We clean hotels, offices and care homes under contract, and we own and repair our machines. We need a commercial robotic floor vacuum with a charging dock, for dry carpet and hard floors.

1. Volume is 4,000 a year. We want a mid-priced commercial machine: easy repair matters more to us than the lowest price.
2. It works alone, finds its way round rooms, cleans up to skirting boards, and returns to its dock to charge. It must sweep a path at least 170 mm wide, and 250 mm with edge cleaning.
3. To pass under beds and between chairs, the body is at most 425 mm in any plan direction and 220 mm high.
4. Robot, batteries and dock together weigh at most 10 kg. One person carries the robot in one hand.
5. Suction power is 250 W at the strongest setting, with one hour's running at that setting. The battery supply is 28.8 V, to suit our workshop's test sets. A full charge takes at most six hours.
6. One charge cleans 100 m² of open floor.
7. The bin holds at least 1.5 litres and is emptied without tools. Exhaust air passes an H11 filter. The machine carries our scent pods, which are 20 mm across, 26 mm long and have a 23 mm flange.
8. It climbs wheelchair ramps of 1 in 12 with a full bin, crosses 8 mm door strips, and stops at stairs.
9. A stop button on top cuts suction, wheels and brushes, whatever the software does.
10. Our staff change filters, batteries, brushes, tyres and wheel drives on site with hand tools, without opening the body.
11. The maker should be an established appliance firm. We expect moulding, presswork, machining, casting, sheet metal and electronics assembly in house or close by, and regular suppliers of motors, bearings and sensors.

## Design

**What the brief fixes**

I allow 9.0 kg for everything, about 8.6 kg of it the robot: 84 N, or 89 N with 0.5 kg of dirt. I estimate the centre of mass at 21 mm ahead of the drive axles and 98 mm high. Both figures need weighing.

On a 1 in 12 ramp the full robot needs 89 × 0.083 = 7 N. Thick pile, at an assumed 0.15 of the weight, adds 13 N. That makes about 21 N, or 0.4 N m at each 76 mm wheel.

**Layout: what competes for a 375 mm circle**

The drive wheels stand on the cross axis, so the round body turns in its own space. The bin fills the rear, the brush head lies between the wheels, and the caster is in front. The lidar rises above everything else, looks out between 178 and 190 mm, and sets the height of 197 mm.

| Choice | Alternative | Why it loses |
|---|---|---|
| Three wheels bear; two support wheels run 3 mm clear | All five bear | The drive wheels are then sure only of their springs: 46.7 × 30 / 65.5 = 21 N each, against about 32 N |
| Two opposed rollers, TPU fins and bristles | One roller | It suits carpet or hard floor, and this machine meets both in one run |
| Floating head on runners | Head fixed to the body | The roller height would follow the body, not the pile |
| Fan behind the filter | Fan ahead of the bin | Grit would pass the impeller |
| Two 12-cell packs, one each side | One 24-cell pack | Lidar and stop button hold the centre line; 1.4 kg set 79.5 mm to one side loads the wheels about 8 N apart |

**Keeping weight on the driven wheels**

Each wheel hangs on a trailing arm, 67.2 mm from pivot to axle. The robot's weight holds the arm on its upper stop. A tension spring with 10 N wound into its coils and a rate of 1.45 N/mm is stretched by 25.3 mm, so it pulls 10 + 1.45 × 25.3 = 46.7 N. It pushes the wheel down over hollows, through 29 degrees, and a switch reports a dropped wheel.

With an empty bin the caster carries (84 × 21 + 5 × 27) / 118 = 16 N, where 5 N is the head's estimated load on the floor. The two drive wheels share about 63 N.

The 12 W motor gives 12 / 586 rad/s = 20 mN m. Three stages, 42/12 × 42/12 × 60/12, make 61 to 1. At 73% efficiency that is 0.9 N m, against the 0.4 needed and the 0.6 rated. At 75 rpm the robot runs at 0.30 m/s.

Two 688 bearings straddle the tyre's middle. Under a full bin the fixed 8 mm axle sees 37 N × 7.5 mm / 50 mm³ = 5.5 MPa. A sideways scrape at a friction of 0.7 adds 37 × 0.7 × 38 / 50 = 20 MPa, against about 200 MPa at yield.

**A head that follows the floor**

The head swings on a 5 mm pin, 2 degrees down and 8 up, which is about 2.5 mm and 10 mm at the rollers. The fins run 0.7 mm clear of a hard floor and the bristles reach 1 mm into it. One 30 W motor drives both 190 mm rollers through 8.4 to 1, and an idler reverses the rear one. It gives 26 mN m × 8.4 × 0.85 = 0.19 N m at 1,300 rpm.

The guard unsnaps and the rollers tilt out with the gearbox in place. A side brush at the front right sweeps the edges.

**Air path and a bin that stays sealed**

Dirt passes a bellows and a duct into the bin's front. Air leaves through the filter in its top, then through the fan and out on the right. The scent pod hangs in the exhaust.

If the inlet blocks, I expect about 20 kPa. On the bin's flat front that is 0.02 × 209 × 80 = 330 N, so two webs brace it beside the inlet. Two leaf catches hold the bin home. Its floor is a hinged door.

**Power, stopping and leads**

Two 14.4 V, 10.5 Ah packs in series give 28.8 V and 302 Wh. The charger gives 2.7 A from a 35 V dock. The stop button's closed loop holds in two relays in series, which feed fan, wheels and brushes. The logic stays on.

The bumper switches' looms run round the rim, and the motor leads have slack at the arms and the head. The frame's leads plug into the main board through two hatches behind the bumper.

**Pieces and processes**

At 4,000 a year, moulds suit the curved, ribbed pieces. They ask for draft, even walls and few slides. Constant sections are sawn and flat pieces are die-cut, which needs little tooling.

| Pieces | Material | Process |
|---|---|---|
| Chassis, frame, bottom cover, wheel housings, wheel gear cases, handle | PA6-GF30 | Injection moulding |
| Bin, panels, bumper, top cover, head, guard | PC-ABS | Injection moulding |
| Fan case; pack cases | PA6-GF30 V0; PC-ABS V0 | Injection moulding |
| Dock shells; windows and bezels | ABS; PC | Injection moulding |
| Gears | Acetal and PA6, paired at every mesh but one: the head gear and its idler are both PA6, a mesh to be wear-tested | Injection moulding |
| Tyres, bellows, fan rings | Natural rubber, EPDM, silicone | Rubber moulding |
| Gaskets, squeegee, felt seals | Foam, EPDM, felt | Die cutting |
| Roller tubes; fin and bristle sleeves | Stainless 304; TPU and PA6 | Sawn stock |
| Axles, caster stem | Stainless 303 | Turning |
| Bin catches, keepers, charging contacts | Spring steel, galvanised steel, brass, bronze | Stamping |
| Coil springs | Spring steel | Wire coiling |

Bought in are the motors, fan, lidar, sensors, computer, cells, filters, bearings, bushes, pins and screws.

**Assembly and service**

The wheel arms, head and caster are built on the bench and go into the chassis. The frame, already carrying fan, lidar and power board, comes down on two pegs and takes four screws from below. Panels, bumper and bottom cover follow, and four of the cover's screws also reach the frame. The top cover is held by magnets, so packs and main fuse are reached by hand.

The handle pivots 6 mm behind the centre of mass, so the robot hangs nearly level. Its two steel pins pass the 89 N to the frame through steel keepers.

**Check against the brief**

1. Volume: met; at a minute a shot, a mould makes 4,000 in 67 hours. Price: has to be costed.
2. Path: met, 185 mm at the bristles and about 290 mm with the side brush. Skirting boards: its tips reach 203 − 187.5 = 15.5 mm past the body on the right; pick-up is to be tested. Navigation and docking: to be tested.
3. Size: met, 383 mm from strip to latch, 375 mm wide and 197 mm high. The body for the larger packs has to be checked against 425 and 220 mm. The soft side brush reaches beyond the body.
4. Mass: to be weighed. I estimate 9.0 kg without the dock's mains unit, and whether that counts has to be asked; the larger cells make it 9.5 kg, and the larger body adds to that, against the 10 kg allowed. One-hand carrying: to be tested; the folding handle leaves fingers 220 − 197 = 23 mm over the lidar, and must grow if that pinches.
5. 28.8 V: met. 250 W: met as the fan's input, 28.8 V × 8.7 A; whether the buyer means air power is an open question. One hour: missed. With every drive at rated current and 0.6 A for the logic the draw is 11.75 A, and 10.5 / 11.75 gives 54 minutes. The packs must take 21700 cells of 4.5 Ah: 13.5 / 11.75 gives 69 minutes, for about 0.5 kg more, 9.5 kg in all. Once they fade by 13% the hour is lost, so their replacement age has to be set. Four by three such cells need 12 × 9 × 5 mm more, for which handle, display and drop switches leave no room, so the body must grow, within the 42 mm in plan and 23 mm in height that the brief still allows. Charging: 10.5 / 2.7 = 3.9 hours plus the final taper, or 13.5 / 2.7 = 5.0 hours plus taper with the larger cells; six hours is to be tested.
6. Area: to be tested. 0.30 m/s × 0.185 m × 54 minutes is 180 m² before overlaps and turns.
7. Bin: likely missed. It has about 1.9 litres inside, but less than half of that, under 0.95 litres, lies below the inlet. A chute inside the bin, with the inlet's flap moved to its upper end, must raise the inlet's mouth above the 1.5-litre level; the room it takes has to be worked out, and a fill of 1.5 litres has to be shown. Tool-free emptying and H11 filter: met. Pod: missed, as the holder narrows to 19.75 mm at the foot of a straight 20 mm pod; its bore must exceed 20 mm all the way.
8. Ramp: met by calculation on hard floor. The tail tips at about 7 degrees with a full bin, against 4.8, and the support wheels catch it. At the ramp's foot they touch anyway, as 70 × 0.083 = 6 mm exceeds their 3 mm; the springs then keep about 20 N on each drive wheel, which has to pull about 4 N, or 10 N in thick pile; that takes a friction of 0.5 and is to be tested. Door strips: to be tested. The guard's ramp and the caster's skids clear 8 mm, but hard pulling swings the arms down, from (31.6 × 65.5 − 46.7 × 30) / 53 = 13 N a wheel, and can lift the head. A square edge asks a friction of 23.3 / 30 = 0.78, above the 0.7 assumed, so the treads must hook it or be deepened. Stairs: to be tested. The front sensors look 48 mm ahead of the caster's contact, and braking at 2 m/s² takes 22 mm.
9. Stop: met by the circuit, to be tested on the machine. No motor has a brake: if 7 N rolls the stopped robot down a ramp, a relay must short the wheel motors.
10. Repair: met for filters, packs, rollers and side brush. Missed for tyres and wheel drives: these and the caster are fastened from inside, so the frame must be lifted, because the chassis and the wheel housings clamp the arms' bearings between them. Each arm, with its bearings, spring and a plug for its leads, must become a module screwed in from below, with the bottom cover cut back under the motors; how stiff the chassis stays round the larger openings has to be worked out. The glued tyres must come ready on their wheels, or be held without glue.
11. Maker: to be named. The work suits such a firm: moulding, presswork, turning, cutting and board assembly; spring coiling and chrome plating can go to specialists.

One more weak spot: the side brush's tips pass close to the right tyre, and touch the caster as it swings to 107 − 10 = 97 mm from their axis, inside their 98 mm reach. Only a current cut-off and a resettable fuse guard against a stall; shorter tufts have to be worked out.

The model that follows still has the smaller packs, the low inlet, the narrow pod holder and the arms clamped from inside. All four hold up its release, as each falls short of the brief and alters a mould.

design.py (build123d, millimetres) builds the pieces and their assembly, and ends with product, the parts list, where each made piece names the folder of its shop programs. Its other words: bodies: what moves as one, the first standing still; joins: how the copies of a body hold; joints: a tree, each at 0 in the pose drawn; stops: copies that meet at the end of a range; couples: gears, screws, belts and cables; followers: pushed along until they touch; rolls: how it runs on the floor; springs: their two ends; cables: drawn only; order: each copy with the way it comes from, and how far; show: about six seconds of the product at work; along: threaded on before the wire is fixed; bends: pressed aside as the other moves; in_place: wound, tied or threaded where it sits; limbs: a latch, tab or flap that bends as part of its piece; yearly: how many are made in a year; spec: the ratings, loads, sizes and flows of such a product; turn: leaves its place by turning; drives: what moves each axis; tools: tool points with their payload. Part 1 of 5:

FILE: design.py
"""Commercial robotic floor vacuum on its charging dock. +x is forward, +y the robot's left."""
import math
from functools import cache

from build123d import *


# Mouldings
DRAFT, SKIN_DRAFT, FRAME_DRAFT, RIB_DRAFT = 1, 0.6, 0.75, 0.6
WALL, SHELL, FRAME_WALL, THIN_WALL = 2.5, 3, 4, 2
PLAY = 0.3
PILOT, CLEAR, BOSS = 2.3, 3.3, 6.5  # for 2.9 thread-forming screws
SMALL_PILOT, SMALL_CLEAR, SMALL_BOSS = 1.7, 2.5, 5  # for 2.2 thread-forming screws
SWITCH_PILOT, SWITCH_PEG = 1.5, 1.85  # a microswitch sits on one peg and one 1.9 thread-forming screw

# Levels above the floor
Z_BELLY, Z_RIM_LOW, Z_UNDER, Z_FLOOR, Z_RIM = 13.5, 16, 19, 23, 36
Z_SEAM, Z_DECK, Z_TOP, HEIGHT = 162, 167, 175, 197
Z_CEILING, Z_LINING = Z_DECK - FRAME_WALL, Z_TOP - SHELL

# Shell
R_BODY, R_COVER_FRONT, R_COVER_EDGE, R_CHASSIS = 185.5, 166, 9, 178
X_GAP, X_SEAM, Y_GAP_BEND, GAP_SLANT = -7.5, -113, 179, 36
GRILLE_COLUMNS, GRILLE_TOP, GRILLE_PITCH, GRILLE_SLOTS, GRILLE_SLOT = ((-90, -58.5), (-55.5, -21)), 150, 6, 6, 3.2
R_PANEL_STEP, R_PANEL_FLANGE = 178, 148
PANEL_SCREW_AT, PANEL_TONGUES = ((-30, 151), (-73, 137)), (96, 108, 119.5)

# Frame
R_FRAME, FRAME_FRONT, FRAME_SIDE, FRAME_REAR = 168, 165.5, 161, -107
BAY_FRONT, BAY_HALF, R_BAY_ROOF = -76, 112, 179
R_FEET, FRONT_FEET, REAR_FEET, FOOT_HEIGHT = 174.5, (31, 83), (102, 123), 13
PEG_FEET, FRAME_PEG = (55,), 3  # these feet go over pegs on the chassis
HATCH = (38, 104, 56, 116)  # y and z of two hatches behind the bumper, through which the frame's leads are plugged into the main board
LOOM_NOTCHES, Z_LOOM, R_LOOM = (37, 112), 40, 173.5
PORT, SUCTION_PORT, FAN_PORT = (56, 20), (-5, 76), (0, 138)  # size; y and z of each
PORT_SCREWS, GASKET_RIM, GASKET, GASKET_GAP = 39, 4, 2, 1.4
Z_RAIL, RAIL, RAIL_END = 60, 4, X_SEAM + 0.5
DUCT_POSTS, DUCT_POST, Z_DUCT_POST = 34, (3.4, 8), 61.9  # the duct waits on two posts until the frame is on
CHASSIS_RIBS, Z_CHASSIS_RIBS = ((74, -113, 113), (92, -76, 113)), 37  # x, and y from end to end

# Bumper
BUMPER_X, R_BUMPER, R_BUMPER_LIP, R_BUMPER_EDGE, BUMPER_END = 4, 184.5, 168.5, 11, -1.5
BUMPER_TRAVEL, BUMPER_SWAY = 4, 2  # to the rear, and to either side
FACET_X, FACET_Z, FACET_RUNOUT = 182, (49, 130), 9
FRONT_WINDOW, SIDE_WINDOW, WINDOW_EDGE = (-34, 34, 56, 124, 8), (14, 49, 53, 136, 5), 1
SIDE_BOSS = 3.5
STRIP_Z, STRIP_THICK, STRIP_END = (18.5, 29), 3, 11
SWITCH_ANGLES, R_SWITCH, SWITCH_PEGS, TERMINAL = (18, 45, 64), 169.3, 6.5, 3.5
BUMPER_SPRING_Y, BUMPER_SPRING_X, BUMPER_SPRING_D = 30, (153, 181), 7
R_RAIL_FLANGE, R_RAIL_WALL, R_BELLY = 165, 180.3, 179
BELLY_SCREW_AT, BELLY_REAR, R_BELLY_RAMP, Z_BELLY_SCREWS = (48, 80), 41, 172, Z_BELLY + 0.6

# Top
LIDAR_X, LIDAR_D, LIDAR_BORE, LIDAR_RING_TOP, LIDAR_CAP_LOW = 52, 69, 62, 178, 190
LIDAR_POSTS, R_LIDAR_POSTS = (45, 135, 225, 315), 32.7
LIDAR_LUGS, R_LIDAR_LUGS = (40, 180, 320), 40
LIDAR_SCREW_AT, Z_LIDAR_SEAT = ((-26, 30), (38, 12)), 154
STOP_X, STOP_WELL, Z_STOP_FLOOR = 130, 56, 150
STOP_HOLE, STOP_KEYWAY = 22.3, (24.1, 3.2)  # 22 mm panel hole of IEC 60947-5-1
KEYPAD_AT, KEYPAD, KEY_PITCH, Z_KEY_BOARD = (130, -60), (16, 48), 15, 157
DISPLAY_AT, DISPLAY = (129, 72), (16, 42)
POWER_AT, POWER_CAP = (31, 140), 21
INSERT_THICK = 1.5
HANDLE_PIVOT, HANDLE_OUT, HANDLE_IN = (15, 164.5), (-66, 91, 56), (-41, 65, 31)  # rear, half width, corner
HANDLE_Z, HANDLE_END = (158, 175.5), 6
SCOOP_D, SCOOP_X = 90, -66
KEEPER, KEEPER_PITCH, PIN_D = (32, 12, 1.5), 22, 5
HANDLE_KEEPER_Y = 101
SCENT_AT, SCENT_D = (-40, -119), 24

# Packs
WELL, Z_WELL = (36, 118, 47, 112, 10), 86
PACK_AT, PACK, PACK_HEIGHT = (77, 79.5), (80.6, 63.6), 74.5
PACK_KEEPER_Y, CATCH_TRAVEL, CATCH_POST, CATCH_SEAT, CATCH_NOSE, PACK_LID = 120, 6, 6, 27, 38, 2.3
CELL_D, CELL_LENGTH = 18.4, 65  # 18650

# Bin
BIN_FRONT, BIN_HALF, Z_BIN, Z_LID, Z_BIN_TOP, BIN_BEAD = -82.5, 107, 33, 116, 128, 7
BIN_TRAVEL = 100
GRIP_HALF, GRIP_TOP, GRIP_BACK, GRIP_CHAMFER = 45, 146, -165, 8
Z_DOOR, DOOR_RISE, Z_DOOR_RIM = 17, 5, 31.6
DOOR_HINGE, KNUCKLE_Y, KNUCKLE, DOOR_HEEL, DOOR_SWING = (-79.4, 33), 92, 8, 6.5, 100
LATCH_PIVOT, LATCH_HALF, LATCH_Z, LATCH_FACE, LATCH_SWING = (-188, 45), 22, (23.5, 67), -191.5, 10
CHEEK_EDGE, DOOR_TABS = 2, (24, 56)
Z_LATCH_SPRING, SMALL_PIN, SMALL_SEAT = 55, 2, 1.98
FILTER_AT, FILTER, FILTER_THICK, FILTER_FLANGE, FILTER_LIP = (-123, 0), (58, 160), 20, 4, 1.5
BIN_CATCH_Y, BIN_CATCH_X, BIN_CATCH_NOSE, BIN_CATCH_BITE = 88, (-68, -56), -95, 1.1
LEAF_WIDTH, LEAF_THICK, LEAF_BEND = 16, 0.6, 3.6
BIN_MAGNET_AT = (68, 151)  # y and z
LID_LOOP_Y, LID_LOOP, Z_LID_BARB, LID_POST, Z_LID_NOTCH, LID_BITE = 70, (16, 1.7), 106, (20, 1.8), (140.8, 146), 0.7
WEB_PITCH, WEB_FOOT, WEB_DRAFT, Z_WEB = 69, 6, 0.5, (45, 119.5)  # levels of a web's foot, and of its top under the mesh filter
LID_RIB_Y, LID_RIB, LID_RIB_PLAY, LID_RIB_LEAD = (-33, 0, 33), 1.2, 0.1, 3

# Drive wheels
WHEEL_D, RIM_D, WHEEL_WIDTH, TREADS = 76, 70, 20, 20
SHIELD_D, SHIELD_BORE, LABYRINTH = 66.4, 64, 1.4  # the gear cover closes the ring gear, and its lip runs this deep inside the wheel's rim
MODULE, RING_MODULE, SHIFT = 0.8, 1, 0.3
PINION, STEP_WHEEL, RING = 12, 42, 60
STAGE = MODULE * (PINION + STEP_WHEEL) / 2
ARM = 2 * STAGE + RING_MODULE * (RING - PINION) / 2
ARM_SLOPE, ARM_DROP, ARM_Y = 13, 29, 115.3
ARM_PIVOT = (ARM * math.cos(math.radians(ARM_SLOPE)), WHEEL_D / 2 + ARM * math.sin(math.radians(ARM_SLOPE)))
ARM_DEPTH, ARM_SCREW_AT = 12.8, ((-10.8, 0), (65, 10.8), (65, -10.8))
LAYERS, WHEEL_LEVEL, BEARING_LEVELS = ((3, 7), (7.5, 12.3)), 16.2, (18.7, 27.7)
LUG_REACH, LUG_HALF, SPRING_LEVEL, ANCHOR_X = 30, 4.5, 8.7, -36
WHEEL_MOTOR, WHEEL_SHAFT, WHEEL_MOTOR_SCREWS, ARM_SPRING = (27.7, 38), 2.3, 8.5, (9, 1.3)
ARM_SPRING_TENSION = 10  # newtons wound into its closed coils
SLEEVE_D, TRUNNION_D, AXLE_D, GEAR_PIN, GEAR_SEAT = 34, 10, 8, 3, 2.97
WHEEL_WELL = ((-41.5, 114.3), (86, 114.3), (86, 131.6), (54, 131.6), (54, 153.6), (-41.5, 153.6))
Z_LANE_ROOF, Z_WHEEL_ROOF, DROP_SWITCH_AT = 74.5, 81, (39, 111.3)
HOUSING_SCREW_AT = ((-50, 117), (32, 105.5), (94.5, 125))

# Caster and support wheels. The robot stands on its caster and its drive wheels, whose arms rest on their upper stops.
SUPPORT_AT, SUPPORT_D, SUPPORT_WIDTH = (-70, 143), 22, 14
SUPPORT_LIFT = 3  # the support wheels run this far over the floor, and only catch the tail as it tips
Z_SUPPORT, SUPPORT_TOP = SUPPORT_LIFT + SUPPORT_D / 2, SUPPORT_LIFT + SUPPORT_D
CASTER_D = 28
CASTER_X, CASTER_TRAIL, CASTER_WELL, Z_CASTER_ROOF, Z_CASTER_TOP, STEM_D = 128, 10, 56, 39, 51, 6
CLIFF_AT, CLIFF = ((166, 14.5, 0), (66, 142, 90), (-71, 161.5, 114)), (8, 14)  # x, y, heading
PAD_AT, PAD, PAD_THICK = (150, 52), (24, 16), 0.8

# Side brush
BRUSH_AT, BRUSH_TILT, BRUSH_REACH, BRUSH_ARM, BRUSH_TURN, Z_BRUSH = (107, -105), 0.8, 98, 45, -42, 5.8
BRUSH_LUGS, R_BRUSH_LUGS, Z_BRUSH_SEAT = (50, 110, 170), 20, 32

# Brush head
HEAD_Y, HEAD_PIVOT, HEAD_FLOAT, HEAD_DROP = -5, (50, 28), 8, 2
ROLLER_X, ROLLER_D, ROLLER_LENGTH, ROLLER_TUBE = (-4, -40), 35, 190, 12
R_FINS, R_BRISTLES = ROLLER_D / 2 - 0.7, ROLLER_D / 2 + 1  # on a hard floor the fins run clear and the bristles sweep
Z_ROLLER, Z_HEAD_RIM, Z_HEAD_ROOF, Z_CHIMNEY = ROLLER_D / 2, 8, 39.5, 45.5
TROUGH, HEAD_ENDS = (-62, 18), (-105.5, 93)
HEAD_MID, CHIMNEY = sum(ROLLER_X) / 2, (23, 55)
HEAD_ARM_HALF, HEAD_KEEPER, HEAD_SPRING_X = 22, 31, 34
HEAD_OPENING = (-69, 23.5, -109, 111)
HEAD_WHEEL, HEAD_PINION, ROLLER_GEAR, HEAD_GEAR_ANGLE = 54, 14, 26, 110
HEAD_SCREW_AT, HEAD_COVER_SCREW = ((-43, 43.5), (14, 46)), (-9.5, 73.8)
HEAD_DEPTH, HEAD_LAYERS, COLLAR, SQUARE = 12.5, ((2.9, 6.9), (7.5, 11.5)), 14, 5.5
HEAD_MOTOR, HEAD_SHAFT, HEAD_MOTOR_SCREWS, HEAD_ARM_TOP, HEAD_ARM_END = (36, 57), 3.17, 12.5, 34, 64
GUARD_HOOKS, Z_GUARD_LEDGE = (-65, 55), 21
RUNNER_X, GUARD_NOSE, SQUEEGEE_X, SQUEEGEE = (-54, 0), (38, 14), -60, (6.5, 1)  # the runners' flat; x and z of the ramp's tip
IDLER_PIN, IDLER_BOSS, IDLER_SEAT, IDLER_BUSH, GEAR_BUSH = 5, 8.6, 4.2, (8, 4), (5, 8)  # the seat reaches this far out of the case

# Fan
FAN_AXIS, FAN_D, FAN_Y = (-39, 122), 50, (-35.5, -101)
FAN_CASE, FAN_CASE_HALF = ((-71.2, 33), (-71.2, -147), (-46, -157), (-6, -157), (-6, 33)), 32
FAN_SCREW_AT = ((0, 27), (0, -48), (0, -126), (-79, -124), (-58, 38.5))
SPONGE_Y, EXHAUST = (-145, -135), (-64, -12, 100, 146)

# Boards
BOARD = 1.6
MAIN_BOARD, Z_MAIN_BOARD, MAIN_HOLES = (44, 138, -57, 57), 58, ((49, 52), (131, 52))
POWER_BOARD, Z_POWER_BOARD, POWER_HOLES = (-68, 28, 45, 131), 147, ((-63, 50), (23, 50), (-63, 126), (23, 126))
FUSE_AT = (-14, 116)  # the main fuse stands on the board's back, and is drawn through the deck
KEY_BOARD = (16, 48)
BEACON_BOARD, BEACON_HOLES, BEACON_X, Z_BEACON = (110, 40), 50, 26, 105
GUIDE, GUIDE_DEPTH, GUIDE_WALL, GUIDE_SCREWS, BEAM_PITCH = (40, 14), 21, 1.2, 22.5, 4.4
COMPUTER_AT, COMPUTER_SCREWS, SPEAKER_AT = (20, 112), 19, (-27, 135)
BEZEL_SCREWS, ANTENNA_AT = 24.5, (65, 135)
ANTENNA_HOLE, DISPLAY_HOLE, Y_FAN_LEAD = (41, 125), (129, 58), -116

# Dock
DOCK_X, DOCK_HALF, DOCK_HEIGHT, DOCK_DEPTH, DOCK_SPLIT, DOCK_CORNER, DOCK_EDGE = 193, 115, 139, 44, 37, 14, 1.5
DOCK_WINDOW_Z, DOCK_WINDOW_END, CHANNEL_Z, LAMP_HOLE = (73, 131), 22, (10, 22), 3.1
PLATE_LENGTH, PLATE_HALF, PLATE_CORNER, TROUGH_FLOOR, TROUGH_X, TROUGH_RADII = 122, 106, 42, 1.5, -65, (22, 50)
PLATE_HEIGHTS = ((-126, 1.9), (-110, 2.4), (-95, 3.6), (-80, 5.6), (-65, 7.7), (-50, 9.5), (-34, 10.9), (-18, 11.9), (4, 13.2))
DOCK_SCREW_AT, WINDOW_SCREW_AT, DOCK_BOSS_END = ((92, 34), (92, 64)), (80, 105), 14
PLATE_SCREW_AT, CONTACT_SCREW_X, Z_CONTACT, CONTACT_THICK = (28, 6.5), (-11, -19), 2.6, 0.4
JACK_AT = (22, 22)  # x and z


# ---------------------------------------------------------------- sketches and features

def tan(angle):
    return math.tan(math.radians(angle))


def polar(radius, angle, centre=(0, 0)):
    return centre[0] + radius * math.cos(math.radians(angle)), centre[1] + radius * math.sin(math.radians(angle))


def both(*points):
    """Each point, and its twin on the other side of the robot."""
    return [(x, side * y) for x, y in points for side in (1, -1)]


def across(*points):
    """Each point (y, z), and its twin on the other side."""
    return [(side * y, z) for y, z in points for side in (1, -1)]


def outline(*corners):
    """A closed sketch through corners (u, v), or (u, v, radius) where it is rounded."""
    points, runs = [Vector(c[0], c[1]) for c in corners], []
    for k, (corner, here) in enumerate(zip(corners, points)):
        if len(corner) < 3 or not corner[2]:
            runs.append([here])
            continue
        back, on = (points[k - 1] - here).normalized(), (points[(k + 1) % len(points)] - here).normalized()
        half = math.radians(back.get_angle(on)) / 2
        leg, crown = corner[2] / math.tan(half), corner[2] / math.sin(half) - corner[2]
        runs.append([here + back * leg, here + (back + on).normalized() * crown, here + on * leg])
    edges = []
    for run, following in zip(runs, runs[1:] + runs[:1]):
        if len(run) == 3:
            edges.append(Edge.make_three_point_arc(*run))
        if (run[-1] - following[0]).length > 1e-6:
            edges.append(Edge.make_line(run[-1], following[0]))
    return Face(Wire(edges))


def rect(u0, u1, v0, v1, radius=0, grow=0):
    u0, u1, v0, v1 = min(u0, u1) - grow, max(u0, u1) + grow, min(v0, v1) - grow, max(v0, v1) + grow
    radius = radius and max(radius + grow, 0.5)
    return outline((u0, v0, radius), (u1, v0, radius), (u1, v1, radius), (u0, v1, radius))


def plate(centre, size, radius=0, grow=0):
    return rect(centre[0] - size[0] / 2, centre[0] + size[0] / 2, centre[1] - size[1] / 2, centre[1] + size[1] / 2, radius, grow)


def disc(centre, diameter):
    return Face(Wire.make_circle(diameter / 2, Plane((centre[0], centre[1], 0))))


def hull(*circles):
    """The sketch that a belt round the circles (u, v, radius), counter-clockwise, encloses."""
    normals = []
    for a, b in zip(circles, circles[1:] + circles[:1]):
        heading = math.degrees(math.atan2(b[1] - a[1], b[0] - a[0]))
        normals.append(heading - math.degrees(math.acos((a[2] - b[2]) / math.dist(a[:2], b[:2]))))
    edges = []
    for k, (a, b) in enumerate(zip(circles, circles[1:] + circles[:1])):
        start, sweep = normals[k - 1], (normals[k] - normals[k - 1]) % 360
        edges.append(Edge.make_three_point_arc(*(polar(a[2], start + sweep * f, a) for f in (0, 0.5, 1))))
        edges.append(Edge.make_line(polar(a[2], normals[k], a), polar(b[2], normals[k], b)))
    return Face(Wire(edges))


def teeth(count, module, shift=0, phase=0, backlash=0.07, tip=1, root=1.25):
    """Involute teeth of 20 degrees, the first of them centred on the angle phase."""
    pressure, pitch = math.radians(20), module * count / 2
    base, top, bottom = pitch * math.cos(pressure), pitch + module * (tip + shift), pitch - module * (root - shift)
    involute = lambda angle: math.tan(angle) - angle
    half = lambda r: math.degrees((math.pi / 2 + 2 * shift * math.tan(pressure)) / count - backlash / 2 / pitch + involute(pressure) - involute(math.acos(min(1, base / r))))
    start, edges = max(base, bottom), []
    flank = (start, (start + top) / 2, top)
    for k in range(count):
        middle = phase + 360 * k / count
        up, down = [polar(r, middle - half(r)) for r in flank], [polar(r, middle + half(r)) for r in flank[::-1]]
        foot, heel, onward = (polar(bottom, angle) for angle in (middle - half(start), middle + half(start), middle + 360 / count - half(start)))
        tooth = [Edge.make_three_point_arc(*up), Edge.make_line(up[2], down[0]), Edge.make_three_point_arc(*down)]
        if start > bottom:
            tooth = [Edge.make_line(foot, up[0]), *tooth, Edge.make_line(down[2], heel)]
        edges += [*tooth, Edge.make_line(heel, onward)]
    return Face(Wire(edges))


def turn(shape, angle, centre=(0, 0)):
    return shape.rotate(Axis((centre[0], centre[1], 0), (0, 0, 1)), angle)


def prism(sketch, start, end, draft=DRAFT, axis="z"):
    """The sketch, true at the level start, drawn out to end and narrowing by the draft. Along y it lies in x and z, along x in y and z."""
    plane, sign = {"z": (Plane.XY, 1), "y": (Plane.XZ, -1), "x": (Plane.YZ, 1)}[axis]
    base, way = plane.offset(sign * start), plane.z_dir * sign * (end - start)
    solid = Solid.extrude(sketch.moved(base.location), way)
    if draft:
        sides = [face for face in solid.faces() if abs(face.normal_at().dot(plane.z_dir)) < 0.5]
        solid = solid.draft(sides, Plane(base.origin, z_dir=way), draft)
    return solid


def turned(*profile, at=(0, 0)):
    """The profile (radius, z) revolved about an upright axis."""
    return Solid.revolve(outline(*profile).moved(Plane.XZ.location), 360, Axis.Z).translate((at[0], at[1], 0))


def block(x0, x1, y0, y1, z0, z1):
    return prism(rect(x0, x1, y0, y1), z0, z1, 0)


def single(shapes):
    solids = [s for shape in (shapes if isinstance(shapes, list) else [shapes]) for s in shape.solids()]
    return solids[0] if len(solids) == 1 else Compound(solids)


def common(shape, *others):
    for other in others:
        shape = single(shape.intersect(other))
    return shape


def less(shape, *others):
    return single(shape.cut(*others))


def pair(*solids):
    return [twin for solid in solids for twin in (solid, solid.mirror(Plane.XZ))]


def many(sketches):
    return sketches if isinstance(sketches, list) else [sketches]


def cut(*solids):
    add(list(solids), mode=Mode.SUBTRACT)


def pad(sketches, root, tip, draft=DRAFT, axis="z"):
    add([prism(sketch, root, tip, draft, axis) for sketch in many(sketches)])


def pocket(sketches, mouth, floor, draft=DRAFT, axis="z"):
    cut(*[prism(sketch, mouth, floor, draft, axis) for sketch in many(sketches)])


def holes(centres, diameter, start, end, axis="z"):
    pocket([disc(centre, diameter) for centre in centres], start, end, 0, axis)


def seats(centres, diameter, mouth, floor, axis="z", lead=0.3):
    """Bores for a press fit, with a lead-in at the mouth."""
    holes(centres, diameter, mouth, floor, axis)
    pocket([disc(centre, diameter + 2 * lead) for centre in centres], mouth, mouth + math.copysign(lead, floor - mouth), 45, axis)


def bosses(centres, root, tip, diameter=BOSS, pilot=PILOT, axis="z", depth=0):
    """Screw bosses on a wall whose face lies at root, cored down to it, or depth further."""
    way = math.copysign(1, tip - root)
    pad([disc(centre, diameter) for centre in centres], tip, root - way * 0.5, -RIB_DRAFT, axis)
    holes(centres, pilot, tip, root - way * depth, axis)


def pillars(centres, back, tip, grip=10):
    """Tall screw bosses, cored out from the back of their wall."""
    way = math.copysign(1, tip - back)
    pad([disc(centre, 8) for centre in centres], tip, back + way, -DRAFT)
    pocket([disc(centre, 4.6) for centre in centres], tip - way * grip, back, -DRAFT)
    holes(centres, PILOT, tip, tip - way * (grip + 1))


def frame_lean(z):
    """How far the frame's wall stands out at this level, beyond its outline at the deck."""
    return (Z_DECK - z) * tan(FRAME_DRAFT)


def on_wall(side, along, z):
    """A place on the outside of one of the frame's flat walls: z points out of it, y up it."""
    out, reach = {"front": ((1, 0), FRAME_FRONT), "left": ((0, 1), FRAME_SIDE), "right": ((0, -1), FRAME_SIDE), "bay": ((-1, 0), -BAY_FRONT)}[side]
    reach += frame_lean(z)
    origin = (out[0] * reach, along, z) if out[0] else (along, out[1] * reach, z)
    return Plane(origin, x_dir=(-out[1], out[0], 0), z_dir=(*out, tan(FRAME_DRAFT))).location


def r_skin(z):
    return R_BODY - (z - Z_RIM) * tan(SKIN_DRAFT)


def feet(angles):
    return both(*(polar(R_FEET, angle) for angle in angles))


def keeper_holes(x, y):
    return [(x + way * KEEPER_PITCH / 2, y) for way in (-1, 1)]


def cliff_places():
    return [Location((x, side * y, Z_FLOOR), side * heading) for x, y, heading in CLIFF_AT for side in (1, -1)]


def switch_places():
    return [Location((*polar(R_SWITCH, side * angle, (BUMPER_X, 0)), Z_FLOOR), side * angle) for angle in SWITCH_ANGLES for side in (1, -1)]


def spots(places, *points):
    """Where points of a placed part lie in the plan."""
    return [tuple((place * Pos(*point)).position)[:2] for place in places for point in points]


SWITCH_PEG_AT, SWITCH_SCREW_AT = ((2, way * SWITCH_PEGS / 2) for way in (1, -1))
BRUSH_PLACE = Pos(*BRUSH_AT, Z_BRUSH) * Rot(BRUSH_TILT, 0, 0)
BRUSH_SEATS = [BRUSH_PLACE * Pos(*polar(R_BRUSH_LUGS, angle), Z_BRUSH_SEAT - Z_BRUSH) for angle in BRUSH_LUGS]


# ---------------------------------------------------------------- shell

def handle_sketch(front, grow=0):
    (rear, half, corner), (inner_rear, inner_half, inner_corner) = HANDLE_OUT, HANDLE_IN
    rear, half, corner, inner_rear, inner_half, inner_corner = rear - grow, half + grow, corner + grow, inner_rear + grow, inner_half - grow, inner_corner - grow
    return outline((front, half), (rear, half, corner), (rear, -half, corner), (front, -half),
                   (front, -inner_half), (inner_rear, -inner_half, inner_corner), (inner_rear, inner_half, inner_corner), (front, inner_half))


def handle_recess(mouth, floor, grow=0):
    """The handle's bed and the finger scoop in front of its grip."""
    front = HANDLE_PIVOT[0] + HANDLE_Z[1] - HANDLE_PIVOT[1]
    scoop = common(prism(disc((SCOOP_X, 0), SCOOP_D + 2 * grow), mouth, floor), block(HANDLE_IN[0] - 6, 0, -50, 50, mouth, floor))
    return [prism(handle_sketch(front + 0.2 + grow, 0.7 + grow), mouth, floor), scoop]


def gap_edge(x, far, inset=0):
    """All that lies between far and an edge of the bumper's gap, which slants forward across the top."""
    bend = Y_GAP_BEND - inset * tan(GAP_SLANT / 2)
    edge = [(far, 250), (x - inset, 250), (x - inset, bend), (x - inset + 20 * tan(GAP_SLANT), bend - 20)]
    return outline(*edge, *((u, -v) for u, v in edge[::-1]))


def cover_form(inset, low):
    """The top cover: a full round behind the bumper's ends, a smaller one ahead of them."""
    top, r_low = Z_TOP - inset, r_skin(Z_SEAM) - inset
    rear = turned((0, low), (r_low + (Z_SEAM - low) * tan(2), low), (r_low - (top - Z_SEAM) * tan(2), top, R_COVER_EDGE - inset), (0, top))
    front = turned((0, low), (R_COVER_FRONT - inset + 0.3, low), (R_COVER_FRONT - inset, top, 1.5 if not inset else 0), (0, top))
    return single(common(rear, prism(gap_edge(X_GAP - 1.2, -200, inset), low, Z_TOP + 1)).fuse(front))


MAGNET_AT = both((HANDLE_PIVOT[0], HANDLE_KEEPER_Y), (PACK_AT[0], PACK_KEEPER_Y))


def make_top_cover():
    low, skirt = Z_SEAM + 0.4, Z_DECK + WALL + PLAY
    with BuildPart() as cover:
        add(cover_form(0, low))
        cut(cover_form(SHELL, low - 1))
        cut(common(prism(rect(X_GAP - 6, 200, -200, 200), low - 1, skirt), prism(disc((0, 0), 2 * R_PANEL_STEP + 1.5), low - 1, skirt)))
        # magnet sockets over the steel keepers, and pads that rest on the deck
        pad([disc(at, 13.6) for at in MAGNET_AT], Z_LINING + 0.5, Z_DECK + KEEPER[2] + 0.2)
        holes(MAGNET_AT, 10.1, Z_DECK, Z_DECK + KEEPER[2] + 3.1)
        pad([plate(at, (14, 1.6)) for at in both((-160, 40), (-120, 90), (-115, 20), (-58, 106), (-5, 125), (149, 31), (2, 14), (105, 108))], Z_LINING + 0.5, Z_DECK)
        pad(plate(SCENT_AT, (14, 1.6)), Z_LINING + 0.5, Z_DECK + 4.2)  # holds the scent pod down
        cut(*handle_recess(Z_TOP, Z_LINING - 1, 0.2))
        cut(turned((0, Z_LINING), (LIDAR_D / 2 + 2, Z_LINING), (LIDAR_D / 2 + 2.2, Z_TOP - 1), (LIDAR_D / 2 + 3.2, Z_TOP), (0, Z_TOP), at=(LIDAR_X, 0)))
        cut(turned((0, Z_LINING), (STOP_WELL / 2 + 2, Z_LINING), (STOP_WELL / 2 + 3, Z_TOP), (0, Z_TOP), at=(STOP_X, 0)))
        pocket(plate(KEYPAD_AT, KEYPAD, KEYPAD[0] / 2, 0.5), Z_TOP, Z_LINING)
        pocket([plate(DISPLAY_AT, DISPLAY, 1, 0.1), disc(POWER_AT, POWER_CAP + 0.2)], Z_TOP, Z_TOP - INSERT_THICK, 0)
        pocket([plate(DISPLAY_AT, DISPLAY, 1, -2), disc(POWER_AT, POWER_CAP - 5)], Z_TOP, Z_LINING, 0)
    return cover.part


def make_display_window():
    with BuildPart() as window:
        with BuildSketch():
            RectangleRounded(*DISPLAY, 1)
        extrude(amount=INSERT_THICK)
    return window.part


def make_power_cap():
    with BuildPart() as cap:
        with BuildSketch():
            Circle(POWER_CAP / 2)
        extrude(amount=INSERT_THICK)
        pad(disc((0, 0), 5), 0, -1.2, 5)  # presses the power switch
    return cap.part


def make_keypad():
    height, keys = Z_TOP - Z_DECK, [(0, k * KEY_PITCH) for k in (-1, 0, 1)]
    with BuildPart() as keypad:
        pad(plate((0, 0), KEYPAD, KEYPAD[0] / 2), 0, height)
        fillet(keypad.edges().group_by(Axis.Z)[-1], 0.8)
        pad(plate((0, 0), KEYPAD, KEYPAD[0] / 2, 1.5), 0, Z_LINING - Z_DECK - 0.2)  # trapped under the cover
        pocket(plate((0, 0), KEYPAD, KEYPAD[0] / 2, -1.6), 0, height - 1.8)
        pocket([disc(key, 9) for key in keys], height, height - 0.4, 40)
        pad([disc(key, 4.4) for key in keys], height - 1.5, Z_KEY_BOARD + 5.4 - Z_DECK)  # stems to the switches
    return keypad.part


def make_handle():
    x, z = HANDLE_PIVOT
    low, top, end = *HANDLE_Z, x + HANDLE_END
    nose = top - z
    with BuildPart() as handle:
        pad(handle_sketch(end + 6), low, top)
        fillet(handle.edges().group_by(Axis.Z)[-1], 3.5)
        # the ends are rounded about the pins, so that the handle swings up against the end of its bed
        with BuildSketch(Plane.XZ):
            with BuildLine():
                rise = math.sqrt(nose ** 2 - HANDLE_END ** 2)
                Polyline((end - 0.3, z + rise), (end, low), (end + 9, low), (end + 9, top + 1), (x, top + 1), (x, top))
                RadiusArc((x, top), (end - 0.3, z + rise), nose)
            make_face()
        extrude(amount=100, both=True, mode=Mode.SUBTRACT)
        # hollow from below, with ribs across; the eyes stand in the ends
        hollow = prism(handle_sketch(x - 4.5, -3.2), low, top - 3.2)
        ribs = [prism(plate((-50, y), (40, 2)), top, low - 1, RIB_DRAFT) for y in (-30, 0, 30)] + [prism(plate((-12, 0), (2, 200)), top, low - 1, RIB_DRAFT)]
        cut(less(hollow, *ribs))
        pocket([plate((x - 2.5, side * (HANDLE_IN[1] + y)), (11, 4.4)) for y in (5.6, 13, 20.4) for side in (1, -1)], low, top - 3.8)
        for side in (1, -1):
            holes([(x, z)], PIN_D - 0.05, side * (HANDLE_IN[1] + 7), side * 95, "y")
    return handle.part


def make_lidar_ring():
    lugs = [polar(R_LIDAR_LUGS, angle) for angle in LIDAR_LUGS]
    with BuildPart() as ring:
        add(turned((LIDAR_BORE / 2 - 0.2, Z_DECK), (LIDAR_D / 2 + 0.2, Z_DECK), (LIDAR_D / 2, LIDAR_RING_TOP, 0.8), (LIDAR_BORE / 2, LIDAR_RING_TOP)))
        pad([turn(rect(LIDAR_D / 2 - 1, R_LIDAR_LUGS + 4.5, -4.5, 4.5, 1), angle) for angle in LIDAR_LUGS], Z_DECK, Z_DECK + WALL)
        holes(lugs, CLEAR, Z_DECK, Z_DECK + WALL)
        pad([turn(plate((R_LIDAR_POSTS, 0), (3.2, 7), 0.8), angle) for angle in LIDAR_POSTS], LIDAR_RING_TOP - 1, LIDAR_CAP_LOW, RIB_DRAFT)
        pad([disc(polar(R_LIDAR_POSTS - 0.2, angle), 1.8) for angle in LIDAR_POSTS], LIDAR_CAP_LOW, LIDAR_CAP_LOW + 3, 0)
    return ring.part


def make_lidar_cap():
    r = LIDAR_D / 2
    with BuildPart() as cap:
        add(turned((0, HEIGHT - 0.3), (0, HEIGHT - 2.5), (r - 4.3, HEIGHT - 2.5, 1), (r - 4.1, LIDAR_CAP_LOW), (r + 0.1, LIDAR_CAP_LOW),
                   (r - 0.1, HEIGHT, 1.2), (r - 2.6, HEIGHT), (r - 3, HEIGHT - 0.3)))
        holes([polar(R_LIDAR_POSTS - 0.2, angle) for angle in LIDAR_POSTS], 1.95, LIDAR_CAP_LOW, LIDAR_CAP_LOW + 3.5)
    return cap.part


def panel_form(inset=0):
    low, r_step, top = Z_RIM - bool(inset), R_PANEL_STEP - inset, Z_DECK if inset else Z_DECK + WALL
    body = turned((0, low), (r_skin(low) - inset, low), (r_skin(Z_SEAM - inset) - inset, Z_SEAM - inset), (r_step, Z_SEAM - inset), (r_step - 0.2, top), (0, top))
    ends = prism(rect(X_SEAM + inset, X_GAP - inset, 0 if inset else BAY_HALF + 1, 200), low, Z_TOP, SKIN_DRAFT)
    form = common(body, ends)
    return form if inset else less(form, prism(disc((0, 0), 2 * R_PANEL_FLANGE), Z_TOP, 0, SKIN_DRAFT))


def grille_slots():
    rows = [GRILLE_TOP - k * GRILLE_PITCH for k in range(GRILLE_SLOTS)]
    return [prism(rect(x0, x1, z - GRILLE_SLOT / 2, z + GRILLE_SLOT / 2, GRILLE_SLOT / 2), 190, 150, 0, "y") for x0, x1 in GRILLE_COLUMNS for z in rows]


def make_left_panel():
    with BuildPart() as panel:
        add(panel_form())
        cut(panel_form(SHELL))
        cut(frame_form(-0.7, Z_DECK))
        cut(*grille_slots())  # on the left it serves the speaker
        holes(PANEL_SCREW_AT, CLEAR, Z_DECK, Z_TOP)
    return panel.part


def make_right_panel():
    with BuildPart() as panel:
        add(mirror(make_left_panel(), Plane.XZ, mode=Mode.PRIVATE))
    return panel.part


# ---------------------------------------------------------------- bumper

def facet(inset):
    x, (z0, z1) = FACET_X - inset, FACET_Z
    return prism(outline((x, z0), (x + 9, z0 - FACET_RUNOUT * 1.4), (x + 9, z1 + FACET_RUNOUT * 1.4), (x, z1)), -70, 70, 0, "y")


def bumper_form():
    r_top = R_BUMPER - (Z_TOP - Z_RIM) * tan(SKIN_DRAFT)
    return common(turned((R_BUMPER_LIP - 2, Z_RIM), (R_BUMPER, Z_RIM), (r_top, Z_TOP, R_BUMPER_EDGE), (R_BUMPER_LIP, Z_TOP, 1), at=(BUMPER_X, 0)),
                  prism(gap_edge(BUMPER_END, 250), Z_RIM, Z_TOP + 5, SKIN_DRAFT))


def bumper_room():
    r, r_top, lip, skirt = R_BUMPER - SHELL, R_BUMPER - SHELL - (Z_TOP - Z_RIM) * tan(SKIN_DRAFT), R_BUMPER_LIP + 2, Z_DECK + 1.5
    room = turned((0, Z_RIM), (r, Z_RIM), (r_top, Z_LINING - 0.4, R_BUMPER_EDGE - SHELL), (lip + 0.2, Z_LINING), (lip, skirt), (0, skirt), at=(BUMPER_X, 0))
    middle = common(turned((0, Z_DECK), (lip + 0.2, Z_DECK), (lip + 0.2, Z_LINING), (0, Z_LINING + 4), at=(BUMPER_X, 0)), prism(rect(-60, 60, Z_DECK - 5, Z_TOP + 9), 100, 180, 2, "x"))
    return less(single(room.fuse(middle)), facet(SHELL))


def bumper_windows():
    return [prism(rect(*FRONT_WINDOW), 195, FACET_X - 4, 0, "x"), prism(rect(*SIDE_WINDOW), -195, -170, 0, "y")]


def make_bumper():
    with BuildPart() as bumper:
        add(bumper_form())
        cut(facet(0))
        cut(bumper_room())
        cut(*bumper_windows())
        rims = [rim for face in bumper.faces() if face.normal_at().X > 0 for rim in face.inner_wires() if rim.bounding_box().min.Z > FACET_Z[0]]
        fillet([edge for rim in rims for edge in rim.edges()], WINDOW_EDGE)
    return bumper.part


def make_bumper_rail():
    low, top, r_in = Z_RIM_LOW + PLAY, Z_UNDER - PLAY, R_BUMPER - SHELL
    seat = BUMPER_SPRING_X[1]
    with BuildPart() as rail:
        # the wall and flange; the tongue stands inside the bumper's edge
        add(turned((R_RAIL_FLANGE, low), (R_BUMPER + 0.3, low), (R_BUMPER, Z_RIM), (r_in - 0.1, Z_RIM), (r_in - 0.15, Z_RIM + 3), (R_RAIL_WALL + 0.2, Z_RIM + 3),
                   (R_RAIL_WALL - 0.05, top), (R_RAIL_FLANGE + 0.1, top), at=(BUMPER_X, 0)))
        add(prism(rect(BUMPER_END, 250, -250, 250), low, Z_TOP, SKIN_DRAFT), mode=Mode.INTERSECT)
        add(pair(prism(rect(STRIP_END - 3, STRIP_END - PLAY, R_BUMPER - 1, R_BUMPER + STRIP_THICK - 0.8), low, STRIP_Z[1])))  # they guard the strip's ends
        # seats for the springs; the wall presses the switches
        ring = prism(disc((BUMPER_X, 0), 2 * r_in + 1), low, Z_RIM)
        cups = pair(prism(rect(seat - 2, 190, BUMPER_SPRING_Y - 6, BUMPER_SPRING_Y + 6), low, Z_FLOOR + 9))
        add([common(solid, ring) for solid in cups])
        x, y, _ = CLIFF_AT[0]  # the flange keeps clear of the front cliff sensors
        pocket(plate((x, 0), (CLIFF[0] + 2 * BUMPER_TRAVEL, CLIFF[1] + 2 * (y + BUMPER_SWAY)), 1, 1.5), top, low, 0)
        pocket([rect(seat - 4, seat + 0.1, side * BUMPER_SPRING_Y - 4, side * BUMPER_SPRING_Y + 4) for side in (1, -1)], Z_RIM, Z_FLOOR, RIB_DRAFT)
        pocket([rect(seat - 0.5, seat + 2.3, side * BUMPER_SPRING_Y - 4, side * BUMPER_SPRING_Y + 4) for side in (1, -1)], low, Z_FLOOR - THIN_WALL)
        # the posts' slots widen in the middle, so that it gives to either side; the springs centre it in their rear ends
        corners = ((0, 0), (BUMPER_TRAVEL / 2, -BUMPER_SWAY), (BUMPER_TRAVEL, 0), (BUMPER_TRAVEL / 2, BUMPER_SWAY))
        pocket([hull(*((x + u, y + v, BOSS / 2) for u, v in corners)) for x, y in feet(FRONT_FEET)], top, low, 0)
    return rail.part


def make_bumper_strip():
    low, top = STRIP_Z
    r = lambda z: R_BUMPER + 0.3 * (Z_RIM - z) / (Z_RIM - Z_RIM_LOW - PLAY)
    with BuildPart() as strip:
        add(turned((r(low), low), (R_BUMPER + STRIP_THICK, low), (R_BUMPER + STRIP_THICK - 0.2, top, 1), (r(top), top), at=(BUMPER_X, 0)))
        add(prism(rect(STRIP_END, 250, -250, 250), low, top), mode=Mode.INTERSECT)
    return strip.part


FRONT_PLACE = on_wall("front", 0, sum(FRONT_WINDOW[2:4]) / 2)
SIDE_PLACE = on_wall("right", sum(SIDE_WINDOW[:2]) / 2, sum(SIDE_WINDOW[2:4]) / 2)
FRONT_EYE, SIDE_EYE = (-7, 7, -19, 5), (-12, 12, 16, 36)  # the sensors' noses
FRONT_SCREW_AT, SIDE_SCREW_AT = [(way * BEZEL_SCREWS, 10) for way in (1, -1)], [(0, 50), (0, -50)]


def bezel_slot():
    """The slot in the floor of the funnel, under the eye."""
    return prism(plate((0, -25.5), (22, 3.4), 1), 12, 0)

def make_front_bezel():
    size, face = (FRONT_WINDOW[1] * 2 - 2 * (BUMPER_SWAY + PLAY), FRONT_WINDOW[3] - FRONT_WINDOW[2] - 1.6), 12

    def funnel(grow, floor):
        mouth, throat = rect(-21, 21, -29, 13, 1, grow), rect(*FRONT_EYE, 1, 2 + grow)
        return Solid.make_loft([throat.outer_wire().translate((0, 0, floor)), mouth.outer_wire().translate((0, 0, face))], True)

    with BuildPart() as bezel:
        pad(plate((0, 0), size, 7.2), 0, face)
        fillet(bezel.edges().group_by(Axis.Z)[-1], 1)
        pocket(plate((0, 0), size, 7.2, -THIN_WALL), 0, face - THIN_WALL)
        add(funnel(1.9, 0))
        cut(funnel(0, THIN_WALL), bezel_slot())
        pocket(rect(*FRONT_EYE, 1, PLAY), THIN_WALL, 0, 0)
        bosses(FRONT_SCREW_AT, face - THIN_WALL, 0, 5.8)
        pocket([disc(at, PILOT + 0.25) for at in FRONT_SCREW_AT], 0, face - THIN_WALL, RIB_DRAFT)
    return bezel.part


def make_side_bezel():
    size = (SIDE_WINDOW[1] - SIDE_WINDOW[0] + 3, SIDE_WINDOW[3] - SIDE_WINDOW[2] + 4)
    with BuildPart() as bezel:
        pad(plate((0, 0), size, 6.5), 0, 20, RIB_DRAFT)
        pocket(plate((0, 0), size, 6.5, -1.6), 20, THIN_WALL, 2)
        pad(plate((0, SIDE_EYE[2] - 4), (size[0] - 2, 1.6)), THIN_WALL, 8)  # the ledge under the sensor
        # the rim follows the bumper, clear of its travel
        add(prism(disc((0, 0), 2 * (R_BUMPER - SHELL - 2.5)), 0, Z_TOP, FRAME_DRAFT).moved(SIDE_PLACE.inverse()), mode=Mode.INTERSECT)
        # its lugs are caps over the frame's bosses
        pad([rect(-5.4, 5.4, math.copysign(size[1] / 2 - 1, v), v + math.copysign(5.4, v), 2.5) for _, v in SIDE_SCREW_AT], 0, SIDE_BOSS + THIN_WALL)
        pocket([rect(-3.6, 3.6, math.copysign(size[1] / 2 + 0.5, v), v + math.copysign(3.6, v), 1) for _, v in SIDE_SCREW_AT], 0, SIDE_BOSS)
        holes(SIDE_SCREW_AT, CLEAR, 0, SIDE_BOSS + THIN_WALL)
        pocket(rect(*SIDE_EYE, 1, 0.8), THIN_WALL, 0, 0)
    return bezel.part


# ---------------------------------------------------------------- frame and chassis

def bay_form(inset=0):
    plan = outline((BAY_FRONT + inset, -BAY_HALF - inset), (BAY_FRONT + inset, BAY_HALF + inset), (-220, BAY_HALF + inset + 2.8), (-220, -BAY_HALF - inset - 2.8))
    return prism(plan, Z_DECK, 0, FRAME_DRAFT)


def bay_room():
    """The bin's bay under its roof, which rises to the rear."""
    return common(bay_form(), prism(rect(-150, 150, -10, Z_CEILING), BAY_FRONT + 1, -230, -SKIN_DRAFT, "x"))


def frame_form(inset, top):
    """The frame's outside, or with an inset the room in it."""
    down = lambda sketch: prism(sketch, Z_DECK, Z_FLOOR - abs(inset), -FRAME_DRAFT)
    form = common(down(disc((0, 0), 2 * (R_FRAME - inset))), down(rect(FRAME_REAR, FRAME_FRONT, -FRAME_SIDE, FRAME_SIDE, grow=-inset)), block(-200, 200, -200, 200, 0, top))
    return less(form, bay_form(inset))


def frame_windows():
    """The openings in the frame's four flat walls, by wall."""
    through = lambda place, *sketches: [prism(sketch, -FRAME_WALL - 0.5, 60, -DRAFT).moved(place * Rot(FRAME_DRAFT, 0, 0)) for sketch in sketches]
    port, hatch = plate((0, 0), PORT, 4), less(prism(rect(*HATCH, 6), 110, 226, -DRAFT, "x"), frame_form(FRAME_WALL + 0.5, Z_DECK))
    z_driver = (FRONT_PLACE * Pos(*FRONT_SCREW_AT[0], BAY_FRONT - FRAME_FRONT)).position.Z  # a driver reaches the front sensor's screws from the bay
    return {"front": through(FRONT_PLACE, rect(*FRONT_EYE, 1, PLAY), plate((0, 23), (30, 8), 1), *(disc(at, CLEAR) for at in FRONT_SCREW_AT)) + pair(hatch),
            "right": through(SIDE_PLACE, rect(*SIDE_EYE, 1, 0.1), *(disc(at, PILOT - 0.15) for at in SIDE_SCREW_AT)) + [prism(rect(*EXHAUST, 4), -146, -222, -DRAFT, "y")],
            "left": through(on_wall("left", *COMPUTER_AT), *(disc((way * COMPUTER_SCREWS, 0), CLEAR) for way in (1, -1)))
            + through(on_wall("left", *SPEAKER_AT), *(plate((0, v), (18, 3), 1.5) for v in (-6, 0, 6))),
            "bay": through(on_wall("bay", *SUCTION_PORT), port, *(disc((way * PORT_SCREWS, 0), CLEAR) for way in (1, -1))) + through(on_wall("bay", *FAN_PORT), port)
            + through(on_wall("bay", *BIN_MAGNET_AT), plate((0, 0), (10, 5), 0.5)) + through(on_wall("bay", 0, z_driver), *(disc((u, 0), 8) for u, _ in FRONT_SCREW_AT))}


def on_bin(port, front, off):
    """A place this far in front of the bin's or its lid's face: z points into the bin, y up."""
    return Plane((front + off - (port[1] - Z_RIM) * tan(SKIN_DRAFT), *port), x_dir=(0, -1, 0), z_dir=(-1, 0, -tan(SKIN_DRAFT)))


LID_FRONT = BIN_FRONT + 0.7
PORT_SEATS = [on_bin(SUCTION_PORT, BIN_FRONT, GASKET_GAP).location, on_bin(FAN_PORT, LID_FRONT, GASKET_GAP).location]


def handle_pits(mouth, grow=0):
    """Room for the corners of the handle's ends as it swings."""
    front = HANDLE_PIVOT[0] + HANDLE_Z[1] - HANDLE_PIVOT[1]
    return pair(prism(rect(HANDLE_PIVOT[0] - 8, front - 1, HANDLE_IN[1] - 0.4, HANDLE_OUT[1] + 0.4, grow=grow), mouth, HANDLE_Z[0] - 2.6 - grow))


def frame_notches():
    """For the front cliff sensors and the bumper's springs, the rim loom, the wells of the support wheels, the knuckles of the bin's door and the switches' terminals."""
    notch = lambda top, *sizes: prism(rect(*sizes), Z_FLOOR - 1, top, 3)
    return pair(notch(Z_FLOOR + 11, 158, 175, CLIFF_AT[0][1] - CLIFF[1] / 2 - 2, BUMPER_SPRING_Y + 6), *(turn(notch(Z_LOOM + 5, 160, 175, -6, 6), angle) for angle in LOOM_NOTCHES),
                notch(SUPPORT_TOP + 9, SUPPORT_AT[0] - 16, SUPPORT_AT[0] + 6, SUPPORT_AT[1] - 4, SUPPORT_AT[1] + 18),
                prism(rect(BAY_FRONT - 6, BAY_FRONT + 6, KNUCKLE_Y - 15, KNUCKLE_Y + 15), Z_FLOOR - 1, Z_BIN + 8, 3),
                *(prism(rect(-10, 1, -7.5, 7.5), -1, 12, 3).moved(place) for place in switch_places()[::2]))


def pin_bed(x, y0, y1, top):
    """An open bed along y for a pin that a keeper holds down."""
    half = PIN_D / 2 + 0.1
    return prism(outline((x - half - 0.1, top + 1), (x - half, top - PIN_D - 0.1, half - 0.1), (x + half, top - PIN_D - 0.1, half - 0.1), (x + half + 0.1, top + 1)), y0, y1, 0, "y")


def make_frame():
    wells = [rect(WELL[0], WELL[1], side * WELL[2], side * WELL[3], WELL[4]) for side in (1, -1)]
    tubs = [rect(WELL[0], WELL[1], side * WELL[2], side * WELL[3], WELL[4], SHELL + 0.5) for side in (1, -1)]
    lidar, stop, handle_x = (LIDAR_X, 0), (STOP_X, 0), HANDLE_PIVOT[0]
    catch_beds = [(PACK_AT[0], side * (WELL[3] + 6)) for side in (1, -1)]
    with BuildPart() as frame:
        add(frame_form(0, Z_DECK))
        cut(frame_form(FRAME_WALL, Z_CEILING))
        # the bay's roof, with windows for the bin's catches, and the seats of the gaskets
        roof = common(prism(disc((0, 0), 2 * R_BAY_ROOF), Z_CEILING, Z_DECK), prism(rect(-200, BAY_FRONT + 1, -BAY_HALF - 0.6, BAY_HALF + 0.6), Z_CEILING, Z_DECK))
        add(less(roof, bay_room()))
        pocket([rect(BIN_CATCH_NOSE - 7, BAY_FRONT - 4, side * BIN_CATCH_Y - 9, side * BIN_CATCH_Y + 9, 1) for side in (1, -1)], Z_DECK, Z_CEILING)
        add([prism(plate((0, 0), PORT, 4, GASKET_RIM), 0, -6, -2).moved(seat) for seat in PORT_SEATS])
        # tubs under the deck
        pad(tubs, Z_DECK, Z_WELL - FRAME_WALL, FRAME_DRAFT)
        add(handle_recess(Z_DECK, HANDLE_Z[0] - SHELL, WALL) + handle_pits(HANDLE_Z[0], WALL))
        pad([plate((handle_x, y), (10.5, 22)) for y in (HANDLE_KEEPER_Y - 1, 1 - HANDLE_KEEPER_Y)], Z_DECK, Z_DECK - PIN_D - WALL)
        pad([plate(at, (17, 17)) for at in catch_beds], Z_DECK, Z_DECK - 4.2 - WALL)
        r = STOP_WELL / 2
        add(turned((0, Z_STOP_FLOOR - FRAME_WALL), (r + 1.2, Z_STOP_FLOOR - FRAME_WALL, 3), (r + THIN_WALL, Z_CEILING), (r + 3.6, Z_CEILING), (r + 3.4, Z_LINING - 0.2), (0, Z_LINING - 0.2), at=stop))
        # bosses under the deck
        keepers = [hole for at in MAGNET_AT for hole in keeper_holes(*at)]
        bosses(keepers + both(*PANEL_SCREW_AT) + both(*((x, BIN_CATCH_Y) for x in BIN_CATCH_X)) + [polar(R_LIDAR_LUGS, angle, lidar) for angle in LIDAR_LUGS], Z_CEILING, Z_DECK - 9.5, depth=FRAME_WALL)
        bosses([(LIDAR_X + x, y) for x, y in both(*LIDAR_SCREW_AT)], Z_CEILING, Z_LIDAR_SEAT)
        bosses(POWER_HOLES[1:], Z_CEILING, Z_POWER_BOARD)
        bosses(POWER_HOLES[:1], HANDLE_Z[0] - SHELL, Z_POWER_BOARD, depth=1)
        bosses([(KEYPAD_AT[0], KEYPAD_AT[1] + way * KEY_PITCH / 2) for way in (1, -1)], Z_CEILING, Z_KEY_BOARD, SMALL_BOSS, SMALL_PILOT)
        pillars(FAN_SCREW_AT[:4], Z_DECK, FAN_AXIS[1] + WALL)
        pillars(FAN_SCREW_AT[4:], HANDLE_Z[0], FAN_AXIS[1] + WALL)
        # wells and beds
        pocket(wells, Z_DECK, Z_WELL, FRAME_DRAFT)
        pocket([plate((PACK_AT[0], side * PACK_AT[1]), (26, 10)) for side in (1, -1)], Z_WELL, Z_WELL - FRAME_WALL, 0)
        pocket([plate(at, (12.6, 12.6)) for at in [(x, y - math.copysign(0.6, y)) for x, y in catch_beds]], Z_DECK, Z_DECK - 4.2)
        cut(*handle_recess(Z_DECK, HANDLE_Z[0]), *handle_pits(HANDLE_Z[0]))
        cut(*pair(pin_bed(handle_x, HANDLE_OUT[1] - 1, HANDLE_KEEPER_Y + 7.5, Z_DECK)))
        cut(turned((0, Z_STOP_FLOOR), (r - 0.8, Z_STOP_FLOOR, 1.5), (r, Z_DECK), (r + 1.9, Z_LINING), (0, Z_LINING), at=stop))
        pad(plate(KEYPAD_AT, KEYPAD, KEYPAD[0] / 2, -1.35), Z_DECK, Z_DECK + 2.5, 0)
        pocket(plate(KEYPAD_AT, KEYPAD, KEYPAD[0] / 2, -3), Z_DECK + 2.5, Z_DECK, 0)
        pocket([disc(lidar, LIDAR_BORE - 1), disc(stop, STOP_HOLE), disc(POWER_AT, 16), disc(SCENT_AT, SCENT_D + 0.3), disc(DISPLAY_HOLE, 6), *(disc(at, 5) for at in both(ANTENNA_HOLE)),
                plate(FUSE_AT, (22, 13), 2),
                rect(STOP_X, STOP_X + STOP_KEYWAY[0] - STOP_HOLE / 2, -STOP_KEYWAY[1] / 2, STOP_KEYWAY[1] / 2),
                *(disc((KEYPAD_AT[0], KEYPAD_AT[1] + k * KEY_PITCH), 6) for k in (-1, 0, 1))], Z_DECK + 0.1, Z_STOP_FLOOR - FRAME_WALL, 0)
        # feet
        angles = [side * angle for angle in FRONT_FEET + REAR_FEET + PEG_FEET for side in (1, -1)]
        inside = frame_form(FRAME_WALL / 2, Z_DECK)
        add([less(prism(turn(rect(158, R_FEET, -1.3, 1.3), angle), Z_FLOOR, Z_FLOOR + FOOT_HEIGHT - 1), inside) for angle in angles])
        pad([disc(at, BOSS) for at in feet(FRONT_FEET + REAR_FEET + PEG_FEET)], Z_FLOOR, Z_FLOOR + FOOT_HEIGHT, RIB_DRAFT)
        holes(feet(FRONT_FEET + REAR_FEET), PILOT, Z_FLOOR, Z_FLOOR + FOOT_HEIGHT)
        seats(feet(PEG_FEET), FRAME_PEG + 0.15, Z_FLOOR, Z_FLOOR + 9, lead=0.7)
        # the bin's rails and stops
        add(pair(prism(rect(BIN_HALF + 0.2, BAY_HALF, Z_RAIL - RAIL / 2, Z_RAIL + RAIL / 2), BAY_FRONT, RAIL_END, RIB_DRAFT, "x"),
                 prism(plate((64, 48), (3, 16)), BAY_FRONT, BIN_FRONT - 0.05, DRAFT, "x")))
        add([prism(disc(at, BOSS), -1, SIDE_BOSS, 2).moved(SIDE_PLACE) for at in SIDE_SCREW_AT])
        cut(*(window for windows in frame_windows().values() for window in windows), *frame_notches())
    return frame.part


def wheel_well(grow=0, corners=WHEEL_WELL):
    ways, radii = ((-1, -1), (1, -1), (1, 1), (1, 1), (1, 1), (-1, 1)), (2, 2, 2, 0, 3, 3)
    return outline(*((x + u * grow, y + v * grow, r and r + grow) for (x, y), (u, v), r in zip(corners, ways, radii)))


def arm_journals():
    """The seats of the left arm's sleeve and trunnion, half in the chassis and half in the housing."""
    return [prism(disc(ARM_PIVOT, SLEEVE_D + 0.4), ARM_Y - 6, ARM_Y + 1, 0, "y"), prism(disc(ARM_PIVOT, TRUNNION_D + 0.3), ARM_Y + 14, ARM_Y + 21, 0, "y")]


HEAD_KEEPER_AT = [(HEAD_PIVOT[0], HEAD_Y + side * HEAD_KEEPER) for side in (1, -1)]
Z_HEAD_KEEPER = HEAD_PIVOT[1] + PIN_D / 2
